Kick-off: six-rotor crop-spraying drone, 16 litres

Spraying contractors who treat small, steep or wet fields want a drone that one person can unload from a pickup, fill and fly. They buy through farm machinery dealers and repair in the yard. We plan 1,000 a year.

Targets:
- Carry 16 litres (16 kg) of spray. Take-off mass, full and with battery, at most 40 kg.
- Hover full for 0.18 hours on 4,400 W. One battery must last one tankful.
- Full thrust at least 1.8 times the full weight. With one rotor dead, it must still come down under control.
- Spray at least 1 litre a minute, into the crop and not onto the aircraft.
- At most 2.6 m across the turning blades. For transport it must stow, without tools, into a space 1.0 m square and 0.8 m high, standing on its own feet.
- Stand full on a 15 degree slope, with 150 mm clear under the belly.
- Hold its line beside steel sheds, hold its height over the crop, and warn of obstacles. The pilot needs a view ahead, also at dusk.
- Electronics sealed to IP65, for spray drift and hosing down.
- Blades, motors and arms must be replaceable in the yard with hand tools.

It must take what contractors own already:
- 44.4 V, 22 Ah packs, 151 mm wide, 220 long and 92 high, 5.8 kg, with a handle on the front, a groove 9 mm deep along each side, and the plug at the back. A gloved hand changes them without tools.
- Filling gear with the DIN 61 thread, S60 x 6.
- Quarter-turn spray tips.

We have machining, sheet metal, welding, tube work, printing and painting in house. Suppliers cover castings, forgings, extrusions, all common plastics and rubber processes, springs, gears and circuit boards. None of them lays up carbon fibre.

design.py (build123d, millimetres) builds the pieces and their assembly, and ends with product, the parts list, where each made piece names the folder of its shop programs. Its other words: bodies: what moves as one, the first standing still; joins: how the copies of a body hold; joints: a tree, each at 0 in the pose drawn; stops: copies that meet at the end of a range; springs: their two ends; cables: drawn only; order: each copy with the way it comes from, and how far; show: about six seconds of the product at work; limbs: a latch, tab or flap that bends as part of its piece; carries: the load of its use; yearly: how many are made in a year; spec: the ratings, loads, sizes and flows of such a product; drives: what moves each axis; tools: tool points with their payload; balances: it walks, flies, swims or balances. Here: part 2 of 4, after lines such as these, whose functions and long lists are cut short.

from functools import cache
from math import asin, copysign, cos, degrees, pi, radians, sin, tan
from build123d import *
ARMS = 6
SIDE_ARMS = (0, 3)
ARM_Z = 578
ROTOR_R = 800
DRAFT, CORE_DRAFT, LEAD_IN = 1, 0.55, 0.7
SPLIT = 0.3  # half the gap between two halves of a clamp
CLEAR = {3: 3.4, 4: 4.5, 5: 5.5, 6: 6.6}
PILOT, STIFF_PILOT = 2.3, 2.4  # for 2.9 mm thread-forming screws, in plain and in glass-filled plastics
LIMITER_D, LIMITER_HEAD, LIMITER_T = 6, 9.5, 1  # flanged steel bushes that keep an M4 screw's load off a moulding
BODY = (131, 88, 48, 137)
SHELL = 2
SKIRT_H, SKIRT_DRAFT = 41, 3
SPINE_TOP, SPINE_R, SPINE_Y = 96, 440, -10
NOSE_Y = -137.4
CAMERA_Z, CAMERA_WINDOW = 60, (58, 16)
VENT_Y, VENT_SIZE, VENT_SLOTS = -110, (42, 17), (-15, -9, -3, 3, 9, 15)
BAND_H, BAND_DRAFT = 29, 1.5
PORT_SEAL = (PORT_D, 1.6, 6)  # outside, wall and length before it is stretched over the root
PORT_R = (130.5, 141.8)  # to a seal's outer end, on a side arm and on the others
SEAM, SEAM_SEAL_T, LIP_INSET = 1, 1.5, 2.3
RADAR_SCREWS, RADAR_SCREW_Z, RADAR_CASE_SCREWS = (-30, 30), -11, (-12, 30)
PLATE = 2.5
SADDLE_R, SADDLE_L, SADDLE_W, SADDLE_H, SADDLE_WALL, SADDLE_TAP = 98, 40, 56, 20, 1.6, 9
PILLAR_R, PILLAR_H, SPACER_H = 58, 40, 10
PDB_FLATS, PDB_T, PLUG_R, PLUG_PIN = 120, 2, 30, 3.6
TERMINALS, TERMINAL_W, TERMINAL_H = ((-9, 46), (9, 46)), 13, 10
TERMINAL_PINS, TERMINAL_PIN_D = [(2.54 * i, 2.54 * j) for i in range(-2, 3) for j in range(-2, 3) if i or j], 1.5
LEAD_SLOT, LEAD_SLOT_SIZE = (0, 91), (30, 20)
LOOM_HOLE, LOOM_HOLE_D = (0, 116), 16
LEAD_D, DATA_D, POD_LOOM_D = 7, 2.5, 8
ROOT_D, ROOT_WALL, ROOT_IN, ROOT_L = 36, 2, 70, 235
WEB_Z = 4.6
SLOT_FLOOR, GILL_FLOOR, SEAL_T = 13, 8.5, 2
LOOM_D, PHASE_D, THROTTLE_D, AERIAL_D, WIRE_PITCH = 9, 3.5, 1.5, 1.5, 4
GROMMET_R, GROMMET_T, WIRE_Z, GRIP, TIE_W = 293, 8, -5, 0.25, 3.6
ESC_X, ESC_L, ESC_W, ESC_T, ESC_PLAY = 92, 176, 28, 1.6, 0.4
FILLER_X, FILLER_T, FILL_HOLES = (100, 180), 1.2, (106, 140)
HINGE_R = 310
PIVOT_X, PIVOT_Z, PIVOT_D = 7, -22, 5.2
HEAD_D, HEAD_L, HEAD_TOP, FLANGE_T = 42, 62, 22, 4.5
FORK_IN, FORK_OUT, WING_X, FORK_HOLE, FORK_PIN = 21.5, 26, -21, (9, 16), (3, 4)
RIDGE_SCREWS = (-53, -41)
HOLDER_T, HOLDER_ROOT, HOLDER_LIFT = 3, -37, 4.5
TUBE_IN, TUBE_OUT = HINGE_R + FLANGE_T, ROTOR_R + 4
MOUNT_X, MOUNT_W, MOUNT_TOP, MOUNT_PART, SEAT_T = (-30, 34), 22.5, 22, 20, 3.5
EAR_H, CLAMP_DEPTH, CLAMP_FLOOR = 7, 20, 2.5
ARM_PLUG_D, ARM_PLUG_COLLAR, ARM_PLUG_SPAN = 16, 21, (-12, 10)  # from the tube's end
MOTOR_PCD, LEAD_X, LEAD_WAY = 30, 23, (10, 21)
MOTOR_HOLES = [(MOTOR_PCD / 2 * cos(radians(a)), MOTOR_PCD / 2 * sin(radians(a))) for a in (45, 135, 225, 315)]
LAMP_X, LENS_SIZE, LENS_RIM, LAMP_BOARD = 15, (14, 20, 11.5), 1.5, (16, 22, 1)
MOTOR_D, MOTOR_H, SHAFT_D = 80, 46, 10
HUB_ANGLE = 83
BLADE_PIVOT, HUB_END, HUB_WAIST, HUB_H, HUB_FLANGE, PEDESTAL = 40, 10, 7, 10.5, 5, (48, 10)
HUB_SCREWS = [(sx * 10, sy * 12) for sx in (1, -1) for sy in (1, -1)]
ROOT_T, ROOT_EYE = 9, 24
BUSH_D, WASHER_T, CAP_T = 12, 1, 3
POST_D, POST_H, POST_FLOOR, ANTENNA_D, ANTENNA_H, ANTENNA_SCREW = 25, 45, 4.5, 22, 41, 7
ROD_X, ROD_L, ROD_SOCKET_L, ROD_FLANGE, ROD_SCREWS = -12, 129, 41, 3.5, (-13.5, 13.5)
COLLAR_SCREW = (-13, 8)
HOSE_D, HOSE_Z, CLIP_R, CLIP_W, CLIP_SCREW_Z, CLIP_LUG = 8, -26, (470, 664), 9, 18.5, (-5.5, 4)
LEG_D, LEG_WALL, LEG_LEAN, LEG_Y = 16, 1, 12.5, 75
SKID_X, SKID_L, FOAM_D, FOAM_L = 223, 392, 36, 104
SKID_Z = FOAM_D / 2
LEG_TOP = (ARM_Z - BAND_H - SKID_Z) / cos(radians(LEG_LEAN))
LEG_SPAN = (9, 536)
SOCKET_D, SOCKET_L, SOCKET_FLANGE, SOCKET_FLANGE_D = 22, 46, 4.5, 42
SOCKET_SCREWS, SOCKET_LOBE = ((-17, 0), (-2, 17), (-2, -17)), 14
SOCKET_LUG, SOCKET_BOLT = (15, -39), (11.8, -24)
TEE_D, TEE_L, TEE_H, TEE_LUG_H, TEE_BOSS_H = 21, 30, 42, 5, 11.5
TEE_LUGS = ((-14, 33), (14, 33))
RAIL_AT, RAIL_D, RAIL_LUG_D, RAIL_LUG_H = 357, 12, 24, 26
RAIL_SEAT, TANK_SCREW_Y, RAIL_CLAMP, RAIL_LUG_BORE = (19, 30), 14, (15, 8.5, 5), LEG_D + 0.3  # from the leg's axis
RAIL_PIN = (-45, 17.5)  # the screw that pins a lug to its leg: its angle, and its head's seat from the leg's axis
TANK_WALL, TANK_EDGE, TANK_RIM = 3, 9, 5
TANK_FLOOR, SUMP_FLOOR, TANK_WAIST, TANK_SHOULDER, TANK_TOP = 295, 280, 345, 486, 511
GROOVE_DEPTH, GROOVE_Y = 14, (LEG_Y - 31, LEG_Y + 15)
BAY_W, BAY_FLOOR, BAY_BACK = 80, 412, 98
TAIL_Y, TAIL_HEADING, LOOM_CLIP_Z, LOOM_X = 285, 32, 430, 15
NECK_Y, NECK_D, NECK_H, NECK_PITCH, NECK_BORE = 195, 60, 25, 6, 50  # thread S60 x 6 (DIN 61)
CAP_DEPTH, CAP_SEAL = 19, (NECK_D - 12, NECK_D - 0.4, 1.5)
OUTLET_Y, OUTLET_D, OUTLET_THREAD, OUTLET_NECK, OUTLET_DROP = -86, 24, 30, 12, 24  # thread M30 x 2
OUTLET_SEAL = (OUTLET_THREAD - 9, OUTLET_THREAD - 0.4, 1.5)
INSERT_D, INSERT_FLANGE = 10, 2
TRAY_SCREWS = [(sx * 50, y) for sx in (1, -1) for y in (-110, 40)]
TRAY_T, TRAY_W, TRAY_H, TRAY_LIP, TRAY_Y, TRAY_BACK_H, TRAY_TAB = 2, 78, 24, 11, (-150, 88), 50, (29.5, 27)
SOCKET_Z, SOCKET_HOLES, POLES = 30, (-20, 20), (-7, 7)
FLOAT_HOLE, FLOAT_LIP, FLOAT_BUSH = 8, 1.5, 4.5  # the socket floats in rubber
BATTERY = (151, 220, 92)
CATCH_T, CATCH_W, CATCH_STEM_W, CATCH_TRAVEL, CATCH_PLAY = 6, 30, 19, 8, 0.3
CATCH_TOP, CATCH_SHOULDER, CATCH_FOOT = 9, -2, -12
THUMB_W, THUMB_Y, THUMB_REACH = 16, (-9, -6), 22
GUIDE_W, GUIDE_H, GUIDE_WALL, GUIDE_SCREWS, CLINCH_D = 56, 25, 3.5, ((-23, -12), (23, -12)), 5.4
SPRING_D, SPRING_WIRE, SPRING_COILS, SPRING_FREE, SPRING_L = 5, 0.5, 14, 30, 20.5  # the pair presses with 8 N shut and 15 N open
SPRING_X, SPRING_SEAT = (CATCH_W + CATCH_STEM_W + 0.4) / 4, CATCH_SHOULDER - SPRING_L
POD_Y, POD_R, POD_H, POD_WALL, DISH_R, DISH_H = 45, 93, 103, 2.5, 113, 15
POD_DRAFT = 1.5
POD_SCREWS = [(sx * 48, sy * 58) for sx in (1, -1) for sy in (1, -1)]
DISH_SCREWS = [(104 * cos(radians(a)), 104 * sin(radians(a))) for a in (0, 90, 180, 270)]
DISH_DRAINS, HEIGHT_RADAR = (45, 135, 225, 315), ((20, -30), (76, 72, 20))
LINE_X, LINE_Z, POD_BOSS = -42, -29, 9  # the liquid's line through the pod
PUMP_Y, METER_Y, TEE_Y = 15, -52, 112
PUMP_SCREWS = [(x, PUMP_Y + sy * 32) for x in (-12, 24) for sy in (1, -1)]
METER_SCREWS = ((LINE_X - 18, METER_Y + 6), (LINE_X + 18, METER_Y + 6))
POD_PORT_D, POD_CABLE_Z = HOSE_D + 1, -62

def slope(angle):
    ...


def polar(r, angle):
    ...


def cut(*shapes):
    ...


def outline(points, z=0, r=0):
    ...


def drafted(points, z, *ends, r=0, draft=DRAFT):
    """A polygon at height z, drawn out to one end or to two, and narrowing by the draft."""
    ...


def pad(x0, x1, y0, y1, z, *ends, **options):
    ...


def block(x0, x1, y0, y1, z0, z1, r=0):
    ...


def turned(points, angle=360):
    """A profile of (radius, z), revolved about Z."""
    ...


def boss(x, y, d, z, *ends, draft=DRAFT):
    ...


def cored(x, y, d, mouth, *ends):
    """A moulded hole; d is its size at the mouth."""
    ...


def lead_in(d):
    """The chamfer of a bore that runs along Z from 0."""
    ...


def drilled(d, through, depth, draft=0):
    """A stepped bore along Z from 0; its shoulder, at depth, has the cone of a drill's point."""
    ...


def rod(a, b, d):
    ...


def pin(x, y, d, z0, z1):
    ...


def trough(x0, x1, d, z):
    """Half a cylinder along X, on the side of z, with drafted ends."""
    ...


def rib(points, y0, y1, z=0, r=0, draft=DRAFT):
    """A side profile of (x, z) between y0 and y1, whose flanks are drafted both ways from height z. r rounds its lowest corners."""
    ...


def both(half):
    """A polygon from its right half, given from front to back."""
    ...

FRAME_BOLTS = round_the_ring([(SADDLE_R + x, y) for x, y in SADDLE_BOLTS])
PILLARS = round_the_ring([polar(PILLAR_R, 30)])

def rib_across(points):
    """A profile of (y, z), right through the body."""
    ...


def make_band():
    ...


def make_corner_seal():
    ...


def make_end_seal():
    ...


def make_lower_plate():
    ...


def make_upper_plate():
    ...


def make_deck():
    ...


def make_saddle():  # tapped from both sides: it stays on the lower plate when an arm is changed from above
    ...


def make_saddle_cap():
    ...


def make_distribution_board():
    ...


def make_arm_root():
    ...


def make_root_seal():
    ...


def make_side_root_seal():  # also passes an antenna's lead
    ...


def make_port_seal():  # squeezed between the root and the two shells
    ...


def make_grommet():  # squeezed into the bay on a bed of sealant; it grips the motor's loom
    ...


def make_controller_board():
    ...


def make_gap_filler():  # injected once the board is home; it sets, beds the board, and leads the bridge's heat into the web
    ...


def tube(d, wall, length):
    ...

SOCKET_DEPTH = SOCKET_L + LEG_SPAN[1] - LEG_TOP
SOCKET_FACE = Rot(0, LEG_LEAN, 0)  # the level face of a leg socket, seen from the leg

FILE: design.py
def socket_moulding(draft):
    lug_x, lug_z = SOCKET_LUG
    with BuildPart() as socket:
        add(boss(0, 0, SOCKET_D + 0.7, 0, -SOCKET_L, 4, draft=0.7))
        add(pad(6, lug_x + 5, -5, 5, 0, -SOCKET_L + 1, r=1.5, draft=0.6))
        add(pad(-3.8, 3.8, -SOCKET_BOLT[0] - 0.25, SOCKET_BOLT[0] + 0.25, 0, SOCKET_BOLT[1] - 5, r=0.8, draft=0.6))  # seats for the cross bolt that the leg hangs by
        for angle in (45, 135, 225, 315):  # gussets between the screws
            add(Rot(0, 0, angle) * rib([(9, 4), (9, -22), (10.5, -22), (19.8, -8), (20, 4)], -1.3, 1.3, 4))
        lobes = [pin(*tuple((SOCKET_FACE * Pos(x, y, -SOCKET_FLANGE / 2)).position)[:2], SOCKET_LOBE, -12, 12) for x, y in SOCKET_SCREWS]
        add([disc & SOCKET_FACE * block(-30, 30, -30, 30, -SOCKET_FLANGE, 0) for disc in (pin(0, 0, SOCKET_FLANGE_D, -12, 12), *lobes)])
        cut(SOCKET_FACE * block(-30, 30, -30, 30, 0, 10))
        cut(Pos(0, 0, -SOCKET_L) * drilled(LEG_D, LEG_D - 4, SOCKET_DEPTH, draft), boss(0, 0, LEG_D - 4, -SOCKET_FLANGE / 2, 10, -20, draft=-DRAFT), pad(5, 25, -1.3, 1.3, -SOCKET_L - 1, -7.2, draft=0.6))
        cut(rod((0, -SOCKET_D, SOCKET_BOLT[1]), (0, SOCKET_D, SOCKET_BOLT[1]), CLEAR[3]))
        cut(rod((lug_x, -10, lug_z), (lug_x, 10, lug_z), CLEAR[3]))
    return socket.part


def make_leg_socket():
    """Its bore, and the holes that stand square to its flange, are drilled after moulding."""
    with BuildPart() as socket:
        add(socket_moulding(0))
        cut(*[SOCKET_FACE * pin(x, y, LIMITER_D + 0.2, -SOCKET_FLANGE - 1, 1) for x, y in SOCKET_SCREWS])
    return socket.part


def tee_seats():
    return [trough(-TEE_L / 2 - 2, TEE_L / 2 + 2, LEG_D, 0.01), Rot(0, 0, 90) * trough(LEG_SPAN[0] - 0.15, TEE_H + 2, LEG_D, 0.01), Rot(0, 0, 90) * trough(0, 12, LEG_D - 3, 0.01)]


def make_tee_half():
    """The skid lies along X and the leg along Y."""
    with BuildPart() as tee:
        add(trough(-TEE_L / 2, TEE_L / 2, TEE_D, SPLIT))
        add(Rot(0, 0, 90) * trough(3, TEE_H, TEE_D + 0.6, SPLIT))
        add([boss(0, 0, 8, 6, TEE_BOSS_H), pad(-18, 18, TEE_LUGS[0][1] - 4.5, TEE_LUGS[0][1] + 4.5, SPLIT, TEE_LUG_H - 0.5, r=4)])
        add([boss(x, y, 7, 2, TEE_LUG_H) for x, y in TEE_LUGS])
        cut(*tee_seats())
        cut(*[cored(x, y, CLEAR[3] + 0.1, TEE_BOSS_H, 0) for x, y in (*TEE_LUGS, (0, 0))])
    return tee.part


def rail_seat(end):
    return Rot(-90, 0, 0) * boss(0, 0, RAIL_D + 0.2, RAIL_SEAT[0], end, draft=-CORE_DRAFT)


def make_rail_lug():
    """A slit clamp on the leg, which runs along Z; a screw pins it to the leg, and its branch takes the tank's screw and the rail."""
    half, (x, z, ear) = RAIL_LUG_H / 2, RAIL_CLAMP
    with BuildPart() as lug:
        add(boss(0, 0, RAIL_LUG_D - 0.5, 0, half, -half))
        add([rod((0, RAIL_SEAT[0] - 2.5, 0), (0, RAIL_SEAT[1], 0), RAIL_D + 5), rod((-RAIL_LUG_D, TANK_SCREW_Y, 0), (RAIL_LUG_D, TANK_SCREW_Y, 0), 10.5)])
        add([pad(side * 4, side * 6.5, 7, RAIL_SEAT[0] - 1, 0, 7, -7) for side in (1, -1)])
        add(pad(-RAIL_LUG_D / 2, RAIL_LUG_D / 2, -25, RAIL_SEAT[1] - 0.5, 0, half + 1, -half - 1, draft=0.6), mode=Mode.INTERSECT)
        add(pad(7, x + 4.5, -ear, ear, 0, half, -half, r=1.5, draft=0.6))
        add(Rot(0, 0, RAIL_PIN[0]) * pad(9, RAIL_PIN[1], -4, 4, 0, 4, -4, r=1, draft=0.6))
        cut(boss(0, 0, RAIL_LUG_BORE, 0, half, -half, draft=-CORE_DRAFT), pad(5, 25, -1, 1, 0, half, -half, draft=-DRAFT), rail_seat(RAIL_SEAT[1]))
        cut(rod((-RAIL_LUG_D, TANK_SCREW_Y, 0), (RAIL_LUG_D, TANK_SCREW_Y, 0), CLEAR[5]), *[rod((x, -ear, side * z), (x, ear, side * z), CLEAR[3]) for side in (1, -1)])
        cut(*[Rot(turn, 0, 0) * Pos(0, 0, -half) * lead_in(RAIL_LUG_BORE + 0.25) for turn in (0, 180)])
        cut(Rot(0, 0, RAIL_PIN[0]) * rod((5, 0, 0), (RAIL_PIN[1] + 1, 0, 0), STIFF_PILOT))
    return lug.part


# Tank; it is drawn where it hangs


def leg_frame(sx, sy=0):
    """At the skid's axis, with Z up the leg and X outward."""
    return Pos(sx * SKID_X, sy * LEG_Y, SKID_Z) * Rot(0, 0, 90 - 90 * sx) * Rot(0, -LEG_LEAN, 0)


def facet(x, y, z, heading, lean):
    """A plane through a point; it looks toward the heading in plan, and upward by lean."""
    return Plane((x, y, z), z_dir=(*polar(cos(radians(lean)), heading), sin(radians(lean))))


def pillow(facets, radius, grow=0, mirrored=True):
    """The solid behind the facets and their mirror images, with all edges rounded, grown outward."""
    if mirrored:
        facets = [*facets, *[Plane((-f.origin.X, f.origin.Y, f.origin.Z), z_dir=(-f.z_dir.X, f.z_dir.Y, f.z_dir.Z)) for f in facets if abs(f.z_dir.X) > 1e-6]]
    core = block(-400, 400, -400, 400, 100, 700)
    for f in facets:
        core = core.split(f.offset(-radius), Keep.BOTTOM)
    return core.clean().offset_3d([], radius + grow)


TANK_REAR, TANK_TAIL = facet(136, 172, TANK_WAIST, TAIL_HEADING, 6), facet(0, TAIL_Y, TANK_WAIST, 90, 2)
TANK_FACETS = [
    facet(0, -164, TANK_WAIST, -90, 1.5), facet(137, -164, TANK_WAIST, -14, 8), facet(162, 0, TANK_WAIST, 0, LEG_LEAN), facet(137, 170, TANK_WAIST, 14, 8),
    TANK_REAR, TANK_TAIL,
    facet(128, 0, TANK_SHOULDER + 12, 0, 50), facet(116, -160, TANK_SHOULDER, -14, 32), facet(0, -160, TANK_SHOULDER + 8, -90, 30), facet(116, 165, TANK_SHOULDER, 14, 32), facet(0, 0, TANK_TOP, 0, 90),
    facet(0, -164, TANK_WAIST - 5, -90, -54), facet(162, 0, TANK_WAIST, 0, -44), facet(137, -164, TANK_WAIST, -45, -65), facet(0, TAIL_Y, TANK_WAIST - 10, 90, -42), facet(136, 172, TANK_WAIST - 5, TAIL_HEADING, -36), facet(0, 0, TANK_FLOOR, 0, -90)]


def trench(x0, x1, y0, y1, z, draft):
    """The facets of a pocket that opens upward."""
    return [facet(x1, 0, z, 0, -draft), facet(x0, 0, z, 180, -draft), facet(0, y0, z, -90, -draft), facet(0, y1, z, 90, -draft), facet(0, 0, z, 0, -90)]


def leg_groove(sy, t):
    x, _, z = (leg_frame(1) * Pos(-GROOVE_DEPTH, 0, RAIL_AT)).position
    return pillow([facet(x, 0, z, 180, -LEG_LEAN), facet(x, sy * GROOVE_Y[1], z, sy * 105, -4.5), facet(x, sy * GROOVE_Y[0], z, -sy * 105, -4.5)], 5, t, False)


def rail_notch(t):
    x, _, z = (leg_frame(1) * Pos(0, 0, RAIL_AT)).position
    return pillow([facet(x - 8, 0, z, 180, 3), facet(0, 0, z + RAIL_D / 2, 0, 90), facet(0, LEG_Y, 0, 90, 0), facet(0, -LEG_Y, 0, -90, 0)], 4, t, False)


def creases(part):
    """The edges at which two faces meet at an angle."""
    normals = {}
    for face in part.faces():
        for edge in face.edges():
            normals.setdefault(edge, []).append(face.normal_at(edge @ 0.5))
    return [edge for edge, pair in normals.items() if pair[0].get_angle(pair[-1]) > 5]


@cache
def tank_form(t):
    """The tank as a solid, t under its skin: a bay for the battery, a groove for each leg, and a ledge that rests on each rail."""
    with BuildPart() as form:
        add(pillow(TANK_FACETS, TANK_EDGE, -t))
        add(pillow(trench(-30, 30, -113, -58, SUMP_FLOOR, 12) + [facet(0, 0, TANK_WAIST, 0, 90)], TANK_EDGE - 2, -t, False))
        cut(pillow(trench(-BAY_W, BAY_W, -250, BAY_BACK, BAY_FLOOR, 1.5), 5, t, False))
        cut(pillow(trench(-31, 31, -250, -132, BAY_FLOOR - 26, 8) + [facet(0, 0, BAY_FLOOR + 30, 0, 90)], 5, t, False))
        cut(pillow(trench(-7, 7, -250, -148, BAY_FLOOR - 38, 20) + [facet(0, 0, BAY_FLOOR - 10, 0, 90)], 5, t, False))  # room for the thumb under the catch
        for pocket in (leg_groove(1, t), leg_groove(-1, t), rail_notch(t)):
            cut(pocket, Rot(0, 0, 180) * pocket)
        fillet([edge for edge in creases(form.part) if edge.center().Z > TANK_FLOOR + 15], TANK_RIM - t)
    return form.part


def on_rear(sx):
    """Where a hose elbow stands on the tank's tail, with Z outward and Y upward."""
    n = TANK_REAR.z_dir
    across = Vector(-n.Y, n.X, 0).normalized()
    at = TANK_REAR.origin + across * 22 + n.cross(across) * 80
    return Plane((sx * at.X, at.Y, at.Z), x_dir=(across.X, sx * across.Y, 0), z_dir=(sx * n.X, n.Y, n.Z)).location


LEGS = [(sx, sy) for sx in (1, -1) for sy in (-1, 1)]
DOWN = Rot(180, 0, 0)
ON_TAIL = Plane(TANK_TAIL.origin, x_dir=(1, 0, 0), z_dir=TANK_TAIL.z_dir).location * Pos(0, TANK_WAIST - LOOM_CLIP_Z)
TANK_FIXINGS = [leg_frame(sx, sy) * Pos(0, -sx * sy * TANK_SCREW_Y, RAIL_AT) for sx, sy in LEGS]
INSERTS = [*[place * Pos(-GROOVE_DEPTH, 0, 0) * Rot(0, 90, 0) for place in TANK_FIXINGS], *[Pos(x, y, BAY_FLOOR) for x, y in TRAY_SCREWS],
           *[Pos(x, POD_Y + y, TANK_FLOOR) * DOWN for x, y in (*POD_SCREWS, (LINE_X, TEE_Y))], on_rear(1), on_rear(-1), ON_TAIL]
OUTLET = Pos(0, OUTLET_Y, SUMP_FLOOR) * DOWN
NECK = Pos(0, NECK_Y, TANK_TOP)
TANK_HOLES = [*[(place, INSERT_D) for place in INSERTS], (OUTLET, OUTLET_D), (NECK, NECK_BORE)]


def make_tank():
    with BuildPart() as tank:
        add(tank_form(0))
        cut(tank_form(TANK_WALL))
        cut(*[place * pin(0, 0, d, 1, -TANK_WALL - 1) for place, d in TANK_HOLES])
    return tank.part


def flat_seal(bore, outside, thickness):
    with BuildPart() as seal:
        with BuildSketch():
            Circle(outside / 2)
            Circle(bore / 2, mode=Mode.SUBTRACT)
        extrude(amount=thickness)
    return seal.part


def make_cap_seal():
    return flat_seal(*CAP_SEAL)


def make_outlet_seal():
    return flat_seal(*OUTLET_SEAL)


def bent(points, width, plane):
    """A strip of the tray's sheet along its mid line, with the brake's radius at each corner."""
    with BuildPart() as strip:
        with BuildSketch(plane):
            with BuildLine():
                FilletPolyline(*points, radius=1.5 * TRAY_T)
            trace(line_width=TRAY_T)
        extrude(amount=width / 2, both=True)
    return strip.part


TRAY_SIDES = (TRAY_Y[0] + 6, TRAY_Y[1] - 6)
TRAY_BACK_W = 30


def make_battery_tray():
    mid = TRAY_T / 2
    with BuildPart() as tray:
        side = [(TRAY_W - TRAY_LIP, TRAY_H - mid), (TRAY_W - mid, TRAY_H - mid), (TRAY_W - mid, mid)]
        add(bent([*side, *[(-x, z) for x, z in reversed(side)]], TRAY_SIDES[1] - TRAY_SIDES[0], Plane.XZ.offset(-sum(TRAY_SIDES) / 2)))
        add(bent([(0, mid), (TRAY_Y[1] - mid, mid), (TRAY_Y[1] - mid, TRAY_BACK_H)], 2 * TRAY_BACK_W, Plane.YZ))
        add(bent([(0, mid), (TRAY_Y[0] + mid, mid), (TRAY_Y[0] + mid, TRAY_T - TRAY_TAB[1])], 2 * TRAY_TAB[0], Plane.YZ))
        cut(*[pin(x, y, CLEAR[5], 0, TRAY_T) for x, y in TRAY_SCREWS], *[rod((x, TRAY_Y[0], z), (x, TRAY_Y[0] + TRAY_T, z), CLINCH_D) for x, z in GUIDE_SCREWS])
        cut(*[rod((x, TRAY_Y[1], SOCKET_Z), (x, TRAY_Y[1] - TRAY_T, SOCKET_Z), FLOAT_HOLE) for x in SOCKET_HOLES])
    return tray.part


def catch_pockets():
    return [pad(x - 3.5, x + 3.5, CATCH_FOOT + 2.5, -1, 0, 2.5, r=1) for x in (-4.5, 4.5)]


def make_battery_catch():
    """A sprung bolt. The battery's tapered heel presses it down on the way in, and it snaps up before the battery's face; a thumb presses it down again."""
    with BuildPart() as catch:
        add(drafted(both([(CATCH_STEM_W / 2, CATCH_FOOT), (CATCH_STEM_W / 2, CATCH_SHOULDER), (CATCH_W / 2, CATCH_SHOULDER), (CATCH_W / 2, CATCH_TOP)]), 0, CATCH_T, draft=0.6))
        cut(rib_across([(CATCH_TOP - 2, CATCH_T), (CATCH_TOP + 1, CATCH_T - 5), (CATCH_TOP + 1, CATCH_T)]), *catch_pockets())
        add(pad(-THUMB_W / 2, THUMB_W / 2, *THUMB_Y, CATCH_T, THUMB_REACH, r=1, draft=0.6))
    return catch.part


def guide_room():
    """The bolt's way, with a seat for each spring."""
    w, floor = (CATCH_W + CATCH_PLAY) / 2, CATCH_FOOT - CATCH_TRAVEL
    plan = both([(CATCH_STEM_W / 2, floor), (CATCH_STEM_W / 2, SPRING_SEAT), (w + 0.1, SPRING_SEAT), (w + 0.1, 2)])
    return drafted(plan, 0, CATCH_T + CATCH_PLAY, draft=0.6)


def make_catch_guide():
    """Open at its back, where the tray's tab shuts it."""
    w, face = CATCH_W / 2 + GUIDE_WALL, CATCH_T + CATCH_PLAY + GUIDE_WALL
    with BuildPart() as guide:
        add([pad(-GUIDE_W / 2, GUIDE_W / 2, -GUIDE_H, 0, 0, GUIDE_WALL, r=3), pad(-w, w, -GUIDE_H, 0, 0, face, r=1.5)])
        cut(guide_room(), block(-THUMB_W / 2 - CATCH_PLAY, THUMB_W / 2 + CATCH_PLAY, THUMB_Y[0] - CATCH_TRAVEL - 0.5, THUMB_Y[1], CATCH_T, face))
        cut(*[pin(x, y, CLEAR[4], 0, GUIDE_WALL) for x, y in GUIDE_SCREWS])
    return guide.part


def make_catch_spring():
    return tube(SPRING_D, SPRING_WIRE, SPRING_L)


def pod_ports():
    """Where the two hoses and the loom pass the pod's wall: x, z, the way along Y, and the size."""
    return [(LINE_X, LINE_Z, -1, POD_PORT_D), (LINE_X, LINE_Z, 1, POD_PORT_D), (0, POD_CABLE_Z, 1, LOOM_HOLE_D)]


def make_pod():
    foot, flare = -POD_H + POD_WALL, POD_R + POD_H * slope(POD_DRAFT)
    with BuildPart() as pod:
        add(turned([(0, 0), (POD_R - 3, 0), (POD_R, -3), (flare, foot + 5), (flare + 4, foot), (DISH_R, foot), (DISH_R, -POD_H), (flare + 2.5, -POD_H),
                    (flare - POD_WALL, foot + 4), (POD_R - POD_WALL, -4), (POD_R - 4, -POD_WALL), (0, -POD_WALL)]))
        for x, y in DISH_SCREWS:
            add(boss(x, y, 7, foot - 1, foot + 9))
            cut(cored(x, y, PILOT, -POD_H, foot + 7.5))
        for x, y in (*PUMP_SCREWS, *METER_SCREWS):
            add(boss(x, y, 7, -1, -POD_BOSS))
            cut(cored(x, y, PILOT, -POD_BOSS, -1.5))
        cut(*[pin(x, y, CLEAR[5], 0, -POD_WALL) for x, y in POD_SCREWS])
        cut(*[rod((x, way * 65, z), (x, way * 100, z), d) for x, z, way, d in pod_ports()])
    return pod.part


def dish_drains():
    return [Rot(0, 0, angle) * pad(DISH_R - 8, DISH_R + 2, -2.5, 2.5, -DISH_H, -4) for angle in DISH_DRAINS]


def make_dish():
    with BuildPart() as dish:
        add(turned([(0, -DISH_H), (DISH_R - 3, -DISH_H), (DISH_R - 0.5, -DISH_H + 2.5), (DISH_R, 0), (DISH_R - SHELL, 0), (DISH_R - SHELL - 0.4, -DISH_H + 3.4), (DISH_R - 4, -DISH_H + SHELL), (0, -DISH_H + SHELL)]))
        for x, y in DISH_SCREWS:
            add(boss(x, y, 11, -DISH_H + 1, 0))
            cut(boss(x, y, 7, -DISH_H, -2.5), pin(x, y, 3.2, -3, 0))
        (x, y), (length, width, _) = HEIGHT_RADAR
        kerb = lambda grow, **options: pad(x - length / 2 - grow, x + length / 2 + grow, y - width / 2 - grow, y + width / 2 + grow, SHELL - DISH_H, SHELL - DISH_H + 3, r=3 + grow, **options)
        add(kerb(1.8) - kerb(0.3, draft=-DRAFT))  # locates the radar, and turns drips aside
        cut(*dish_drains())
    return dish.part


# Bought parts

HEADS = {"ISO4762": {3: (5.5, 3, 2.5), 4: (7, 4, 3), 5: (8.5, 5, 4)}, "ISO7380": {3: (5.7, 1.65, 2), 4: (7.6, 2.2, 2.5), 5: (9.5, 2.75, 3), 6: (10.5, 3.3, 4)},
         "ISO10642": {3: (6.72, 1.86, 2)}, "TAPPING": {2.2: (4.2, 1.83, 0), 2.9: (5.5, 2.4, 0)}}
NUTS = {"ISO10511": {3: (5.5, 2.4, 4), 4: (7, 3.2, 5), 5: (8, 4.7, 6.2)}}


def hexagon(flats, z0, z1):
    return Solid.extrude(Face(outline([polar(flats / 3**0.5, 60 * k) for k in range(6)], z0)), (0, 0, z1 - z0))


@cache
def screw(name):
    kind, size = name.split()
    d, length = map(float, size.lstrip("M").split("x"))
    across, high, key = HEADS[kind][d]
    r, head = d / 2, across / 2
    tip = [(0, -length), (0.3, -length), (r, 0.8 * d - length)] if kind == "TAPPING" else [(0, -length), (0.76 * r, -length), (r, 0.12 * d - length)]
    crown = {"ISO4762": [(r, 0), (head, 0), (head, 0.9 * high), (0.9 * head, high)], "ISO7380": [(r, 0), (head, 0), (head, 0.15 * high), (0.82 * head, 0.6 * high), (0.45 * head, high)],
             "ISO10642": [(r, -high), (head, 0)], "TAPPING": [(r, 0), (head, 0), (head, 0.55 * high), (0.65 * head, high)]}[kind]
    top = crown[-1][1]
    with BuildPart() as part:
        add(turned([*tip, *crown, (0, top)]))
        if key:
            cut(hexagon(key, top - 0.55 * high, top))
        else:
            cut(block(-r, r, -0.3, 0.3, top - 1.2, top), block(-0.3, 0.3, -r, r, top - 1.2, top))
    return part.part


@cache
def nut(name):
    kind, size = name.split()
    d = int(size[1:])
    flats, high, collar = NUTS[kind][d]
    with BuildPart() as part:
        add([hexagon(flats, 0, high), pin(0, 0, 0.93 * flats, 0, collar)])
        cut(pin(0, 0, d, 0, collar))
    return part.part


def heat_set_insert(d):
    with BuildPart() as insert:
        add(pin(0, 0, d + 1, -8, 0))
        cut(pin(0, 0, d, -8, 0))
    return insert.part


def limiter(length):
    """Its flange stands on z = 0."""
    with BuildPart() as bush:
        add([pin(0, 0, LIMITER_HEAD, 0, LIMITER_T), pin(0, 0, LIMITER_D, -length, 0)])
        cut(pin(0, 0, 4.2, -length, LIMITER_T))
    return bush.part


def make_fork_pin():
    d, length = FORK_PIN
    with BuildPart() as dowel:
        add(pin(0, 0, d, 0, length))
        chamfer(dowel.edges().filter_by(GeomType.CIRCLE), d / 10)
    return dowel.part


def make_clinch_nut():
    with BuildPart() as clinch:
        add([pin(0, 0, 8, 0, 2), pin(0, 0, CLINCH_D, -0.9, 0)])
        cut(pin(0, 0, 4, -0.9, 2))
    return clinch.part


def ring(bore, outside, high):
    return tube(outside, (outside - bore) / 2, high)


def make_motor_stator():
    """Base, bearing tower and the 24 teeth of the core."""
    with BuildPart() as stator:
        add([pin(0, 0, 68, 0, 8), pin(0, 0, 25, 8, 38), pin(0, 0, 46, 14, 34)])
        with PolarLocations(0, 24):
            add([block(22, 35, -1.5, 1.5, 14, 34), block(34.5, 35.8, -3.6, 3.6, 14, 34)])
        cut(pin(0, 0, 22, 0, 9), pin(0, 0, 22, 32, 38), pin(0, 0, 18, 0, 38))
        cut(*[pin(x, y, 4, 0, 8) for x, y in MOTOR_HOLES], block(LEAD_X - 4, LEAD_X + 4, -8, 8, 0, 8, r=3))
    return stator.part


def make_motor_winding():
    with BuildPart() as winding:
        with PolarLocations(0, 24):
            add(block(23.2, 34.3, -2.9, 2.9, 11.5, 36.5) - block(23, 35, -1.5, 1.5, 14, 34))
        add(Pos(0, 0, 10) * ring(47, 53, 2))
    return winding.part

def make_motor_bell():
    """Bell, 28 magnets and shaft."""
    r = MOTOR_D / 2
    with BuildPart() as bell:
        add(turned([(0, 1), (6.5, 1), (6.5, 2.9), (SHAFT_D / 2, 2.9), (SHAFT_D / 2, 38.1), (6.5, 38.1), (6.5, 39.5), (20, 39.5), (24, 43), (r - 2, 43), (r - 2, 5), (r - 1, 5), (r, 7), (r, 37.5), (r - 0.5, 38), (r, 38.5),
                    (r, MOTOR_H - 2), (r - 1.5, MOTOR_H), (SHAFT_D / 2 - 0.02, MOTOR_H), (SHAFT_D / 2 - 0.02, MOTOR_H + 3), (0, MOTOR_H + 3)]))
        with PolarLocations(0, 28):
            add(block(36.3, 38.2, -3.2, 3.2, 14, 34))
        with PolarLocations(0, 14):
            cut(block(r - 4, r + 1, -4, 4, 4, 8))
        cut(*[pin(x, y, 3, 39, MOTOR_H) for x, y in HUB_SCREWS])
    return bell.part


def make_antenna():
    with BuildPart() as antenna:
        add(turned([(0, -14), (9.55, -14), (9.55, 0), (ANTENNA_D / 2, 0), (ANTENNA_D / 2 - 0.4, ANTENNA_H - 1.5), (ANTENNA_D / 2 - 2, ANTENNA_H), (0, ANTENNA_H)]))
        cut(rod((0, 10, -ANTENNA_SCREW), (0, -10, -ANTENNA_SCREW), 3))
    return antenna.part


def make_camera():
    """Its face plate lies on z = 0, with Y upward."""
    with BuildPart() as camera:
        add(drafted(both([(44, -13.5), (40, 13.5)]), 0, 2.5, r=4, draft=10))
        add(block(-CAMERA_WINDOW[0] / 2 + 0.5, CAMERA_WINDOW[0] / 2 - 0.5, -CAMERA_WINDOW[1] / 2 + 0.5, CAMERA_WINDOW[1] / 2 - 0.5, -18, 0, r=3))
        cut(*[pin(x, 0, 17, 0.6, 3) for x in (-31, 31)], pin(0, 0, 13, 0.6, 3))
    return camera.part


def make_headlamp():
    with BuildPart() as lamp:
        add(turned([(0, 0), (8.5, 0), (8.5, 2), (7.5, 2), (2.5, 0.5), (2, 1.8), (0, 1.8)]))
        with PolarLocations(0, 8):  # the reflector's facets
            add(block(3, 7.5, -0.3, 0.3, 0, 1.9))
    return lamp.part


def make_camera_lens():
    with BuildPart() as lens:
        add(turned([(0, 0), (6.5, 0), (6.5, 1.6), (4.5, 1.6), (2.5, 2.6), (0, 2.6)]))
    return lens.part


def make_obstacle_radar():
    """Its back lies on z = 0, with Y upward and its screws on y = 0."""
    with BuildPart() as radar:
        add(block(-46.5, 46.5, -26, 44, 2, 11, r=3))
        add(pad(-42, 42, -22, 40, 11, 14, r=4, draft=25))
        add([pin(x, 0, 9, 0, 2) for x in RADAR_SCREWS] + [pin(0, 0, 13, 0, 2)])  # feet, and the gland that seals its lead's hole
        cut(*[pin(x, 0, 3, 0, 8) for x in RADAR_SCREWS], *[rod((side * 45.5, y, 6.5), (side * 47, y, 6.5), 4) for side in (1, -1) for y in RADAR_CASE_SCREWS])
        add([rod((side * 45.5, y, 6.5), (side * 46.4, y, 6.5), 3.2) - rod((side * 45.8, y, 6.5), (side * 47, y, 6.5), 1.4) for side in (1, -1) for y in RADAR_CASE_SCREWS])
    return radar.part


def module(length, width, high, sockets=2):
    """A potted box of avionics, with a row of sockets in each lengthwise side; without them, a plain pad."""
    with BuildPart() as box:
        add(block(-length / 2, length / 2, -width / 2, width / 2, 0, high, r=3))
        if sockets:
            chamfer(box.edges().group_by(Axis.Z)[-1], 1.2)
            cut(*[block(-length / 2 + 5, length / 2 - 5, side * width / 2, side * (width / 2 - 2), 3, high - 3) for side in (1, -1)])
    return box.part


def make_drive_plug():  # XT60 socket with its plug
    with BuildPart() as plug:
        add(Solid.extrude(Face(outline([(-4, -8), (4, -8), (4, 5.5), (1.5, 8), (-1.5, 8), (-4, 5.5)])), (0, 0, 22)))
        add([pin(0, y, 4.2, -PDB_T - 1, 0) for y in (PLUG_PIN, -PLUG_PIN)])
        cut(block(-5, 5, -9, 9, 13, 13.6) - block(-3.4, 3.4, -7.4, 5, 13, 13.6))
    return plug.part


def round_plug(d, z0, z1, parting):
    """A sealed plug in its socket, along Z, with the latch over their parting."""
    with BuildPart() as plug:
        add(pin(0, 0, d, z0, z1))
        chamfer(plug.edges().filter_by(GeomType.CIRCLE), LEAD_IN)
        cut(Pos(0, 0, parting) * ring(d - 2, d + 2, 0.6))
        add(block(d / 2 - 1, d / 2 + 2, -2.5, 2.5, parting - 2, z1 - 1))
    return plug.part


def make_arm_plug():  # the socket's collar bears on the tube's seal; with the mount's clamp off, the plug lies open
    with BuildPart() as plug:
        add([round_plug(ARM_PLUG_D, *ARM_PLUG_SPAN, 3), pin(0, 0, ARM_PLUG_COLLAR, 0, 1.5)])
    return plug.part


def wall_grommet(length, width, wall, lip, leads):
    """For a round or oval hole in a wall that lies on z = 0; its membrane hugs the leads, which are given as (x, diameter)."""
    oval = lambda grow, z0, z1: extrude(Plane.XY.offset(z0) * RectangleRounded(length + grow, width + grow, (width + grow) / 2 - 0.2), z1 - z0)
    return oval(2 * lip, -1.5, 0) + oval(-0.1, 0, wall) + oval(2 * lip, wall, wall + 1.5) - oval(-4, -0.5, wall + 2) - [pin(x, 0, d, -2, 0) for x, d in leads]


LOOM_PLUG_D, LOOM_PLUG_SPAN, LOOM_PLUG_Z = 14, (-14, 30), 8.5


def make_loom_clip():
    ends = (LOOM_X, -6, LOOM_PLUG_Z), (LOOM_X, 6, LOOM_PLUG_Z)
    with BuildPart() as clip:
        add([block(-6, LOOM_X, -6, 6, 0, 1.5), rod(*ends, 2 * LOOM_PLUG_Z)])
        cut(pin(0, 0, CLEAR[5], 0, 1.5), rod(*ends, LOOM_PLUG_D))
    return clip.part


def make_power_terminal():  # its square pins cut into the holes' copper; it holds its lug clear of the board
    half = TERMINAL_W / 2
    with BuildPart() as terminal:
        add([block(-half, half, -half, half, 0, TERMINAL_H), *[block(x - 0.56, x + 0.56, y - 0.56, y + 0.56, -PDB_T - 1, 0) for x, y in TERMINAL_PINS]])
        cut(pin(0, 0, 6, 0.5, TERMINAL_H))
    return terminal.part


def make_ring_terminal():
    with BuildPart() as lug:
        add([pin(0, 0, 13, 0, 1), block(-4, 4, 0, 10, 0, 1), rod((0, 8, 4.4), (0, 18, 4.4), 8)])
        cut(pin(0, 0, 6.4, 0, 1))
    return lug.part


def make_pillar():
    with BuildPart() as pillar:
        add(hexagon(5.5, 0, PILLAR_H))
        cut(pin(0, 0, 3, 0, 12), pin(0, 0, 3, PILLAR_H - 12, PILLAR_H))
    return pillar.part


def make_tank_insert():
    with BuildPart() as insert:
        add([pin(0, 0, 16, 0, INSERT_FLANGE), pin(0, 0, INSERT_D, -11, 0)])
        cut(pin(0, 0, 5, -9, INSERT_FLANGE))
    return insert.part


def make_filler_neck():
    with BuildPart() as neck:
        add([pin(0, 0, NECK_D + 12, 0, 3), pin(0, 0, NECK_D, 3, NECK_H), pin(0, 0, NECK_BORE, -TANK_WALL - 2, 0)])
        cut(pin(0, 0, NECK_BORE - 5, -TANK_WALL - 2, NECK_H), pin(0, 0, NECK_D - 9, 4, NECK_H))
    return neck.part


def make_filler_cap():
    with BuildPart() as cap:
        add(boss(0, 0, NECK_D + 6, -CAP_DEPTH, 2.5))
        with PolarLocations(NECK_D / 2 + 3, 12):
            add(pad(-1.5, 1.5, -1.2, 1.2, -CAP_DEPTH, 1.5))
        cut(pin(0, 0, NECK_D, -CAP_DEPTH, 0), pin(0, 0, 1.5, 0, 2.5))  # the small hole lets air in
    return cap.part


def port(a, b):
    """One end of a push-in fitting for 8 mm hose, with its release ring."""
    way = (Vector(b) - Vector(a)).normalized()
    return [rod(a, Vector(b) - way * 3, 14), rod(a, b, 11), rod(Vector(b) - way * 1.5, b, 14.5)]


def make_outlet():
    with BuildPart() as outlet:
        add([pin(0, 0, OUTLET_THREAD + 4, 0, 2), pin(0, 0, OUTLET_D, -TANK_WALL, 0), pin(0, 0, OUTLET_THREAD, 2, OUTLET_NECK)])
        cut(pin(0, 0, OUTLET_SEAL[0], -TANK_WALL, OUTLET_NECK))
    return outlet.part


STRAINER_Z = OUTLET_NECK + OUTLET_SEAL[2] - 0.25
ELBOW_DROP = OUTLET_DROP - STRAINER_Z


def make_strainer():  # it screws off by hand, to be rinsed or to drain the tank
    bore = OUTLET_SEAL[0]
    with BuildPart() as strainer:
        add([pin(0, 0, OUTLET_THREAD + 5, 3 - STRAINER_Z, 2.5), pin(0, 0, 15, 2.5, ELBOW_DROP + 7.5), *port((0, 0, ELBOW_DROP), (-15, 0, ELBOW_DROP))])
        with PolarLocations(OUTLET_THREAD / 2 + 2.5, 8):
            add(block(-1, 1.2, -1.2, 1.2, 3 - STRAINER_Z, 2.5))
        cut(pin(0, 0, OUTLET_THREAD, -STRAINER_Z, 0))
        add(pin(0, 0, bore - 2, -36, 0))
        cut(pin(0, 0, bore - 5, -34, -1), pin(0, 0, 7, -2, ELBOW_DROP + 2), rod((0, 0, ELBOW_DROP), (-16, 0, ELBOW_DROP), 6))
        with PolarLocations(0, 6):  # windows, without their 0.15 mm gauze
            cut(block(6, bore / 2, -2.5, 2.5, -33, -4))
    return strainer.part


def fitting(high, ends):
    """A push-in fitting on an M5 stud."""
    with BuildPart() as part:
        add([pin(0, 0, 5, -8, 0), hexagon(13, 0, 5), pin(0, 0, 11, 5, high), pin(0, 0, 16, high - 7.5, high + 7.5)])
        for x, y in ends:
            add(port((0, 0, high), (x, y, high)))
        cut(*[rod((-x / 10, -y / 10, high), (x * 1.1, y * 1.1, high), 6) for x, y in ends])
    return part.part


ELBOW_H, PORT_L = 24, 20


def make_hose_tee():
    return fitting(-LINE_Z, ((PORT_L, 0), (-PORT_L, 0), (0, PORT_L)))


def make_hose_elbow():
    return fitting(ELBOW_H, ((PORT_L, 0), (0, -PORT_L)))


PUMP_AXIS_Z = -POD_BOSS - 26


def make_pump():
    """Head, feet and stator of a brushless diaphragm pump, drawn where it hangs in the pod."""
    with BuildPart() as pump:
        add(block(-62, -22, PUMP_Y - 23, PUMP_Y + 23, -POD_BOSS - 46, -POD_BOSS - 6, r=7))
        add([block(-22, 32, PUMP_Y - 38, PUMP_Y + 38, -POD_BOSS - 3, -POD_BOSS, r=5), block(-25, 8, PUMP_Y - 20, PUMP_Y + 20, PUMP_AXIS_Z - 18, -POD_BOSS - 2)])
        add([rod((8, PUMP_Y, PUMP_AXIS_Z), (34, PUMP_Y, PUMP_AXIS_Z), 44), rod((34, PUMP_Y, PUMP_AXIS_Z), (56, PUMP_Y, PUMP_AXIS_Z), 36)])
        add([part for side in (1, -1) for part in port((LINE_X, PUMP_Y, LINE_Z), (LINE_X, PUMP_Y + side * 36, LINE_Z))])
        add([pin(x, PUMP_Y + y, 5.5, -POD_BOSS - 48, -POD_BOSS - 46) for x, y in ((-57, 0), (-48, 18), (-48, -18), (-28, 18), (-28, -18))])
        add(rod((-70, PUMP_Y, PUMP_AXIS_Z), (-62, PUMP_Y, PUMP_AXIS_Z), 16))  # the bypass valve's cap
        cut(rod((LINE_X, PUMP_Y - 36, LINE_Z), (LINE_X, PUMP_Y + 36, LINE_Z), 5), rod((0, PUMP_Y, PUMP_AXIS_Z), (56, PUMP_Y, PUMP_AXIS_Z), 6.06))
        cut(*[pin(x, y, 3.2, -POD_BOSS - 3, 0) for x, y in PUMP_SCREWS])
    return pump.part


def make_pump_rotor():
    with BuildPart() as rotor:
        add(turned([(0, 1), (3, 1), (3, 56.1), (8, 56.1), (8, 57), (18.5, 57), (18.5, 35), (22, 35), (22, 59), (20, 61), (0, 61)]))
    return rotor.part


def make_flow_meter():
    with BuildPart() as meter:
        add([pin(LINE_X, METER_Y, 26, LINE_Z - 9, -POD_BOSS), block(LINE_X - 23, LINE_X + 23, METER_Y + 1, METER_Y + 11, -POD_BOSS - 3, -POD_BOSS, r=4)])
        add([part for side in (1, -1) for part in port((LINE_X, METER_Y, LINE_Z), (LINE_X, METER_Y + side * 21, LINE_Z))])
        cut(rod((LINE_X, METER_Y - 21, LINE_Z), (LINE_X, METER_Y + 21, LINE_Z), 5), *[pin(x, y, 3.2, -POD_BOSS - 3, 0) for x, y in METER_SCREWS])
    return meter.part


def make_nozzle_body():
    """Its collar takes the rod's end, at z = 0, round a push-in socket for the hose; the drip valve points to -X."""
    with BuildPart() as body:
        add(turned([(0, -40), (7, -40), (7, -35), (10, -35), (10, -33), (8, -33), (8, -3), (11, -2), (11, 0), (10, 1), (10, 12), (11, 12), (11, 14), (LEG_D / 2, 14), (LEG_D / 2, 0), (6.5, 0), (6.5, 15), (5.5, 15), (5.5, 16.5), (6.5, 16.5), (6.5, 18), (HOSE_D / 2, 18), (HOSE_D / 2, 2), (0, 2)]))
        add([rod((0, 0, -14), (-17, 0, -14), 16), rod((-14, 0, -14), (-26, 0, -14), 22), rod((-26, 0, -14), (-38, 0, -14), 17), block(-17, -9, -4, 4, 4, 14, r=1.5)])
        with Locations(Pos(0, 0, -14) * Rot(0, -90, 0)), PolarLocations(0, 6):
            add(block(10, 12.2, -1, 1, 14, 26))
        x, z = COLLAR_SCREW
        cut(pin(0, 0, 4, -40, 12), block(-18, -7.5, -0.5, 0.5, 2, 14), rod((x, 0, z), (x, 4, z), 3), rod((x, 0, z), (x, -4, z), CLEAR[3]))
    return body.part


def make_nozzle_cap():
    """Quarter-turn cap with a 110 degree flat fan tip."""
    with BuildPart() as cap:
        add(turned([(0.5, -20), (3.5, -20), (4, -17), (8, -17), (9, -11), (11, -9), (11, 0), (7, 0), (7, -5), (2, -5), (2, -16), (0.5, -18)]))
        add([block(-1.2, 1.2, side * 7, side * 13, -17, -2) for side in (1, -1)])
        cut(block(-5, 5, -0.4, 0.4, -20, -18.8))
    return cap.part


POLE_REACH, GUIDE_PIN_REACH = 18, 27


def make_battery():
    """Its origin is under the middle of its face."""
    w, length, high = BATTERY[0] / 2, BATTERY[1], BATTERY[2]
    lip = TRAY_H - TRAY_T
    with BuildPart() as battery:
        add(rib_block(both([(w - 2, 0), (w, 2), (w, high - 8), (w - 8, high)]), length))
        for side in (1, -1):  # grooves for the tray's lips; they flare, and the pack tapers, so that it finds its own way in
            x, floor = TRAY_W - TRAY_LIP - 0.5, lip - TRAY_T - 0.4
            groove = lambda y, flare: Wire.make_polygon([(side * a, y, b) for a, b in ((x - flare, floor - flare), (w - 2.2, floor - flare), (w + 1, floor - flare - 3.2), (w + 1, lip + 0.8 + flare), (x - flare, lip + 0.8 + flare))])
            cut(Solid.make_loft([groove(5, 0), groove(length - 20, 0), groove(length, 5)], ruled=True))
            cut(Solid.extrude(Face(outline([(side * w, length - 10), (side * w, length), (side * (w - 5), length)])), (0, 0, high)))
        cut(rib_across([(length - 17, 0), (length, 0), (length, 8)]))
        cut(*[rod((x, length, SOCKET_Z - TRAY_T), (x, length - GUIDE_PIN_REACH - 1, SOCKET_Z - TRAY_T), 6.1) for x in SOCKET_HOLES])
        cut(*[block(x - 7, x + 7, 12, length, 0, 3.5) for x in (-50, 50)], block(-14.2, 14.2, length - 10, length, SOCKET_Z - TRAY_T - 7.2, SOCKET_Z - TRAY_T + 7.2))
        cut(*[rod((x, length, SOCKET_Z - TRAY_T), (x, length - POLE_REACH, SOCKET_Z - TRAY_T), 6.2) for x in POLES])
        cut(Plane.XZ.location * block(0, 60, 52, 86, -2, 1, r=8))
        add([block(x - 1.2, x + 1.2, -1.5, 0, 14, high - 2) for x in (-42, -37, -32)])
        add(block(-62, -52, -4, 0, 56, 76))
        add([rod((4, 1, 56), (4, -0.6, 56), 6), *[block(x - 1, x + 1, 0.4, 1, 55, 61) for x in (40, 44, 48, 52)]])  # the charge gauge's button and lamps
        with BuildSketch(Plane.XY.offset(24)):  # the handle
            with BuildLine():
                ThreePointArc((-w, 0), (0, -38), (w, 0))
                Line((w, 0), (w - 5, 0))
                ThreePointArc((w - 5, 0), (0, -34), (-w + 5, 0))
                Line((-w + 5, 0), (-w, 0))
            make_face()
        extrude(amount=26)
    return battery.part


def rib_block(points, length):
    return Solid.extrude(Face(Wire.make_polygon([(x, 0, z) for x, z in points])), (0, length, 0))


SOCKET_BACK = TRAY_Y[1] - TRAY_T - FLOAT_LIP
SOCKET_T = SOCKET_BACK - TRAY_Y[0] - BATTERY[1]
SHROUD, SHROUD_Y, LEAD_PLUG_TOP = (14, 12, 20), -7, 36  # the socket's outlet: half width, foot and top


def taper_pin(x, y, reach, point):
    """A 6 mm pin toward -Y, with a pointed end."""
    return Pos(x, y) * Rot(90, 0, 0) * turned([(0, 0), (3, 0), (3, reach - 2 * point), (3 - point, reach), (0, reach)])


def make_battery_contact():
    with BuildPart() as contact:
        add([taper_pin(0, -3, SOCKET_T + POLE_REACH - 3, 0.8), pin(0, SHROUD_Y, 5, 0, SHROUD[2] + 8)])
    return contact.part


def make_battery_socket():
    """Its back lies on y = 0. The guide pins enter the pack first, and draw the socket into line."""
    half, foot, top = SHROUD
    with BuildPart() as socket:
        add([block(-26, 26, -SOCKET_T, 0, -12, foot), block(-14, 14, -SOCKET_T - 9, -SOCKET_T, -7, 7)])
        chamfer(socket.edges().group_by(Axis.Y)[0], 1.5)
        add([taper_pin(x, -SOCKET_T, GUIDE_PIN_REACH, 2) for x in SOCKET_HOLES])
        add([block(0.7 - half, half - 0.7, SHROUD_Y - 5, SHROUD_Y + 5, foot, foot + 3), block(-half, half, SHROUD_Y - 5, SHROUD_Y + 5, foot + 3, top)])
        cut(*[rod((x, 0, 0), (x, -9, 0), 3) for x in SOCKET_HOLES], *[Pos(x, 0, 0) * make_battery_contact() for x in POLES], pin(0, SHROUD_Y + 2.5, 3.2, top - 5, top))
    return socket.part


def make_lead_plug():  # on the airframe's two leads; a hand reaches it through the empty bay
    half, foot, top = SHROUD
    with BuildPart() as plug:
        add([block(-half - 1.4, half + 1.4, SHROUD_Y - 6, SHROUD_Y + 6, top, LEAD_PLUG_TOP, r=1.5), pin(0, SHROUD_Y + 2.5, 3, top - 4, top)])
        for side in (1, -1):  # latches
            add([block(side * (half + 0.1), side * (half + 1.4), SHROUD_Y - 3, SHROUD_Y + 3, foot + 0.5, top + 1), block(side * (half - 0.5), side * (half + 1), SHROUD_Y - 3, SHROUD_Y + 3, foot + 1.5, foot + 3)])
            cut(block(side * (half - 0.7), side * (half + 0.1), SHROUD_Y - 7, SHROUD_Y + 7, top, top + 8))
        cut(*[pin(x, SHROUD_Y, 5, top, top + 9) for x in POLES])
    return plug.part


def make_socket_mount():
    with BuildPart() as mount:
        add([pin(0, 0, FLOAT_HOLE + 3, -FLOAT_LIP - 0.3, 0), pin(0, 0, FLOAT_HOLE - 0.1, 0, TRAY_T), pin(0, 0, FLOAT_HOLE + 3, TRAY_T, TRAY_T + FLOAT_LIP + 0.3)])
        cut(pin(0, 0, FLOAT_BUSH, -5, 5))
    return mount.part


def make_mount_bush():
    with BuildPart() as bush:
        add([pin(0, 0, FLOAT_BUSH, -FLOAT_LIP, TRAY_T + FLOAT_LIP), pin(0, 0, FLOAT_HOLE + 2, TRAY_T + FLOAT_LIP, TRAY_T + FLOAT_LIP + 1)])
        cut(pin(0, 0, 3.2, -5, 5))
    return bush.part


def make_ring_screw():
    with BuildPart() as part:
        add([pin(0, 0, 5, -30, 0), pin(0, 0, 9.5, 0, 14)])
        add(Pos(0, 0, 21.5) * Rot(0, 90, 0) * Solid.make_torus(9.5, 0.8))
    return part.part


# Places


def facing(at, way, x_dir=None):
    return Plane(at, x_dir=x_dir, z_dir=way).location


def each(places, *local):
    return [place * here for place in places for here in local]


def at(points, z):
    return [Pos(x, y, z) for x, y in points]


def copies(piece, places):
    return [place * piece for place in places]


X, Y, Z = Vector(1, 0, 0), Vector(0, 1, 0), Vector(0, 0, 1)
CENTRE = Pos(0, 0, ARM_Z)
ARM = [Rot(0, 0, 360 * k / ARMS) * CENTRE for k in range(ARMS)]
HINGE, MOUNT = each(ARM, Pos(HINGE_R, 0, 0)), each(ARM, Pos(ROTOR_R, 0, 0))
MOTOR = each(MOUNT, Pos(0, 0, MOUNT_TOP))
HUB = each(MOTOR, Pos(0, 0, MOTOR_H) * Rot(0, 0, HUB_ANGLE))
BLADE_Z = HUB_H + WASHER_T + ROOT_T / 2
BLADES = each(HUB, Pos(BLADE_PIVOT, 0, BLADE_Z), Pos(-BLADE_PIVOT, 0, BLADE_Z) * Rot(0, 0, 180))
PIVOT_SEAT = FORK_OUT + (PIVOT_Z + 4) * slope(DRAFT)
SENSE = [1 if k % 2 == 0 else -1 for k in range(ARMS)]
POSTS = [HINGE[k] * Pos(RIDGE_SCREWS[0], 0, HEAD_TOP + HOLDER_T) for k in SIDE_ARMS]
HOLDER_SCREWS = [(k, x) for k in range(ARMS) for x in RIDGE_SCREWS if not (k in SIDE_ARMS and x == RIDGE_SCREWS[0])]
CLIPS = [ARM[k] * facing((r, 0, 0), X, Y) for k in SIDE_ARMS for r in CLIP_R]
RODS = [MOUNT[k] * Pos(ROD_X, 0, -CLAMP_DEPTH) for k in SIDE_ARMS]
NOZZLES = each(RODS, Pos(0, 0, -ROD_FLANGE - ROD_L))
LAMPS = each(MOUNT, Pos(LAMP_X, 0, CLAMP_FLOOR - CLAMP_DEPTH))
CONTROLLERS = each(ARM, Pos(ROOT_IN + ESC_X, 0, WEB_Z - FILLER_T) * DOWN)
TUBE_ENDS = each(ARM, facing((TUBE_OUT, 0, 0), X, Y))
PLAIN_ARMS = [k for k in range(ARMS) if k not in SIDE_ARMS]
ROOT_END = facing((ROOT_IN - SEAL_T, 0, 0), X, Y)
LEG = [leg_frame(sx, sy) for sx, sy in LEGS]
SKID = [leg_frame(sx) * Rot(-90, 0, 0) for sx in (1, -1)]
SOCKETS = each(LEG, Pos(0, 0, LEG_TOP))
TEE = facing((0, 0, 0), X, Y)
RING_LEGS = (0, 3)
LOWER_Z, UPPER_Z = ARM_Z - SADDLE_H - PLATE, ARM_Z + SADDLE_H
PDB_Z = LOWER_Z + PLATE + SPACER_H
LUG_SEAT = PDB_Z + PDB_T + TERMINAL_H
DECK_Z = PDB_Z + PDB_T + PILLAR_H
DECK_TOP = DECK_Z + PLATE
TRAY = Pos(0, 0, BAY_FLOOR + INSERT_FLANGE)
CATCH = TRAY * facing((0, TRAY_Y[0], 0), -Y, X)
SPRINGS = [CATCH * facing((side * SPRING_X, SPRING_SEAT, (CATCH_T + CATCH_PLAY) / 2), Y, X) for side in (1, -1)]
BATTERY_SOCKET = TRAY * Pos(0, SOCKET_BACK, SOCKET_Z)
FLOATS = [TRAY * facing((x, TRAY_Y[1] - TRAY_T, SOCKET_Z), Y) for x in SOCKET_HOLES]
STRAINER = OUTLET * Pos(0, 0, STRAINER_Z)
RAIL_LUGS = [place * Pos(0, 0, RAIL_AT) * Rot(90 + 90 * sx * sy, 0, 0) for place, (sx, sy) in zip(LEG, LEGS)]
RAIL_EAR = RAIL_CLAMP[2] - RAIL_CLAMP[1] * slope(0.6) + 0.03
POD = Pos(0, POD_Y, TANK_FLOOR - INSERT_FLANGE)
POD_GROMMET = POD * facing((0, POD_R - POD_CABLE_Z * slope(POD_DRAFT) - POD_WALL - 0.15, POD_CABLE_Z), Y, X)
LOOM_CLIP = ON_TAIL * Pos(0, 0, INSERT_FLANGE)
LOOM_PLUG = LOOM_CLIP * facing((LOOM_X, 0, LOOM_PLUG_Z), -Y, Z)
PUMP_SHAFT = POD * facing((0, PUMP_Y, PUMP_AXIS_Z), X)
HOSE_TEE = POD * Pos(LINE_X, TEE_Y, 0) * DOWN
ELBOWS = [on_rear(sx) * Pos(0, 0, INSERT_FLANGE) * Rot(0, 0, -45) for sx in (1, -1)]
CAMERA = CENTRE * Pos(0, NOSE_Y + CAMERA_Z * slope(SKIRT_DRAFT), CAMERA_Z) * Rot(90 - SKIRT_DRAFT, 0, 0)
RADAR = CENTRE * Pos(0, -BODY[3] - RADAR_SCREW_Z * slope(BAND_DRAFT), RADAR_SCREW_Z) * Rot(90 + BAND_DRAFT, 0, 0)
VENT = CENTRE * Pos(0, SPINE_Y, SPINE_TOP - SPINE_R) * Rot(degrees(asin((SPINE_Y - VENT_Y) / SPINE_R)), 0, 0) * Pos(0, 0, SPINE_R)
# Avionics: place on the deck, and length, width and height
FLIGHT, POWER, SATELLITE, RADIO = ((0, 0), (56, 74, 18)), ((-52, 0), (32, 42, 16)), ((52, 0), (32, 44, 14)), ((26, 66), (36, 30, 12))
DAMPER_T = 3

if __name__ == "__main__":
    assembly = Compound(children=[
        Pos(0, 0, LOWER_Z) * make_lower_plate(),  # Lower plate-1
        Pos(0, 0, UPPER_Z) * make_upper_plate(),  # Upper plate-1
        *copies(make_saddle(), each(ARM, Pos(SADDLE_R, 0, 0) * DOWN)),  # Saddle
        *copies(make_saddle_cap(), each(ARM, Pos(SADDLE_R, 0, 0))),  # Saddle cap
        *copies(screw("ISO7380 M4x10"), each(at(FRAME_BOLTS, LOWER_Z), DOWN)),  # Saddle screw
        *copies(screw("ISO4762 M4x30"), at(FRAME_BOLTS, UPPER_Z + PLATE)),  # Frame bolt
        *copies(screw("ISO7380 M3x10"), each(ARM, Pos(SADDLE_R, 0, SADDLE_H + PLATE))),  # Root screw
        *copies(make_arm_root(), each(ARM, Pos(ROOT_IN, 0, 0))),  # Arm root
        *copies(make_root_seal(), [ARM[k] * ROOT_END for k in PLAIN_ARMS]),  # Root seal
        *copies(make_side_root_seal(), [ARM[k] * ROOT_END for k in SIDE_ARMS]),  # Side root seal
        *copies(make_port_seal(), [ARM[k] * facing((PORT_R[k not in SIDE_ARMS] - PORT_SEAL[2], 0, 0), X, Y) for k in range(ARMS)]),  # Port seal
        *copies(make_grommet(), each(ARM, facing((GROMMET_R - GROMMET_T / 2, 0, 0), X, Y))),  # Grommet
        *copies(ring(LOOM_D, LOOM_D + 2.4, TIE_W), each(ARM, facing((GROMMET_R - GROMMET_T / 2 - TIE_W, 0, WIRE_Z), X))),  # Loom tie
        *copies(make_controller_board(), CONTROLLERS),  # Controller board
        *copies(make_gap_filler(), each(ARM, Pos(ROOT_IN, 0, 0))),  # Gap filler
        *copies(ring(3.2, 6, SPACER_H), at(PILLARS, LOWER_Z + PLATE)),  # Board spacer
        Pos(0, 0, PDB_Z) * make_distribution_board(),  # Distribution board-1
        *copies(make_drive_plug(), each(ARM, Pos(PLUG_R, 0, PDB_Z + PDB_T - ARM_Z))),  # Drive plug
        *copies(make_power_terminal(), at(TERMINALS, PDB_Z + PDB_T)),  # Power terminal
        *copies(make_ring_terminal(), at(TERMINALS, LUG_SEAT)),  # Ring terminal
        *copies(ring(6.4, 12, 0.5), at(TERMINALS, LUG_SEAT + 1)),  # Terminal washer
        *copies(screw("ISO7380 M6x10"), at(TERMINALS, LUG_SEAT + 1.5)),  # Terminal screw
        *copies(make_pillar(), at(PILLARS, PDB_Z + PDB_T)),  # Pillar
        *copies(screw("ISO7380 M3x20"), each(at(PILLARS, LOWER_Z), DOWN)),  # Pillar screw
        Pos(0, 0, DECK_Z) * make_deck(),  # Deck-1
        *copies(screw("ISO7380 M3x10"), at(PILLARS, DECK_TOP)),  # Deck screw
        Pos(*FLIGHT[0], DECK_TOP) * module(*FLIGHT[1][:2], DAMPER_T, 0),  # Damping pad-1
        Pos(*FLIGHT[0], DECK_TOP + DAMPER_T) * module(*FLIGHT[1]),  # Flight controller-1
        Pos(*POWER[0], DECK_TOP) * module(*POWER[1]),  # Power module-1
        Pos(*SATELLITE[0], DECK_TOP) * module(*SATELLITE[1]),  # Satellite receiver-1
        Pos(*RADIO[0], DECK_TOP) * module(*RADIO[1]),  # Radio receiver-1
        CENTRE * make_band(),  # Band-1
        *copies(make_corner_seal(), each([CENTRE, CENTRE * Rot(0, 0, 180)], Pos(0, 0, 0), Pos(0, 0, SEAM_SEAL_T) * DOWN)),  # Corner seal
        *copies(make_end_seal(), [CENTRE, CENTRE * Rot(0, 0, 180)]),  # End seal
        *copies(wall_grommet(*LEAD_SLOT_SIZE, PLATE, 1.5, [(0, DATA_D), *[(x, LEAD_D) for x in POLES]]), [Pos(*LEAD_SLOT, z) for z in (LOWER_Z, ARM_Z - BAND_H)]),  # Lead grommet
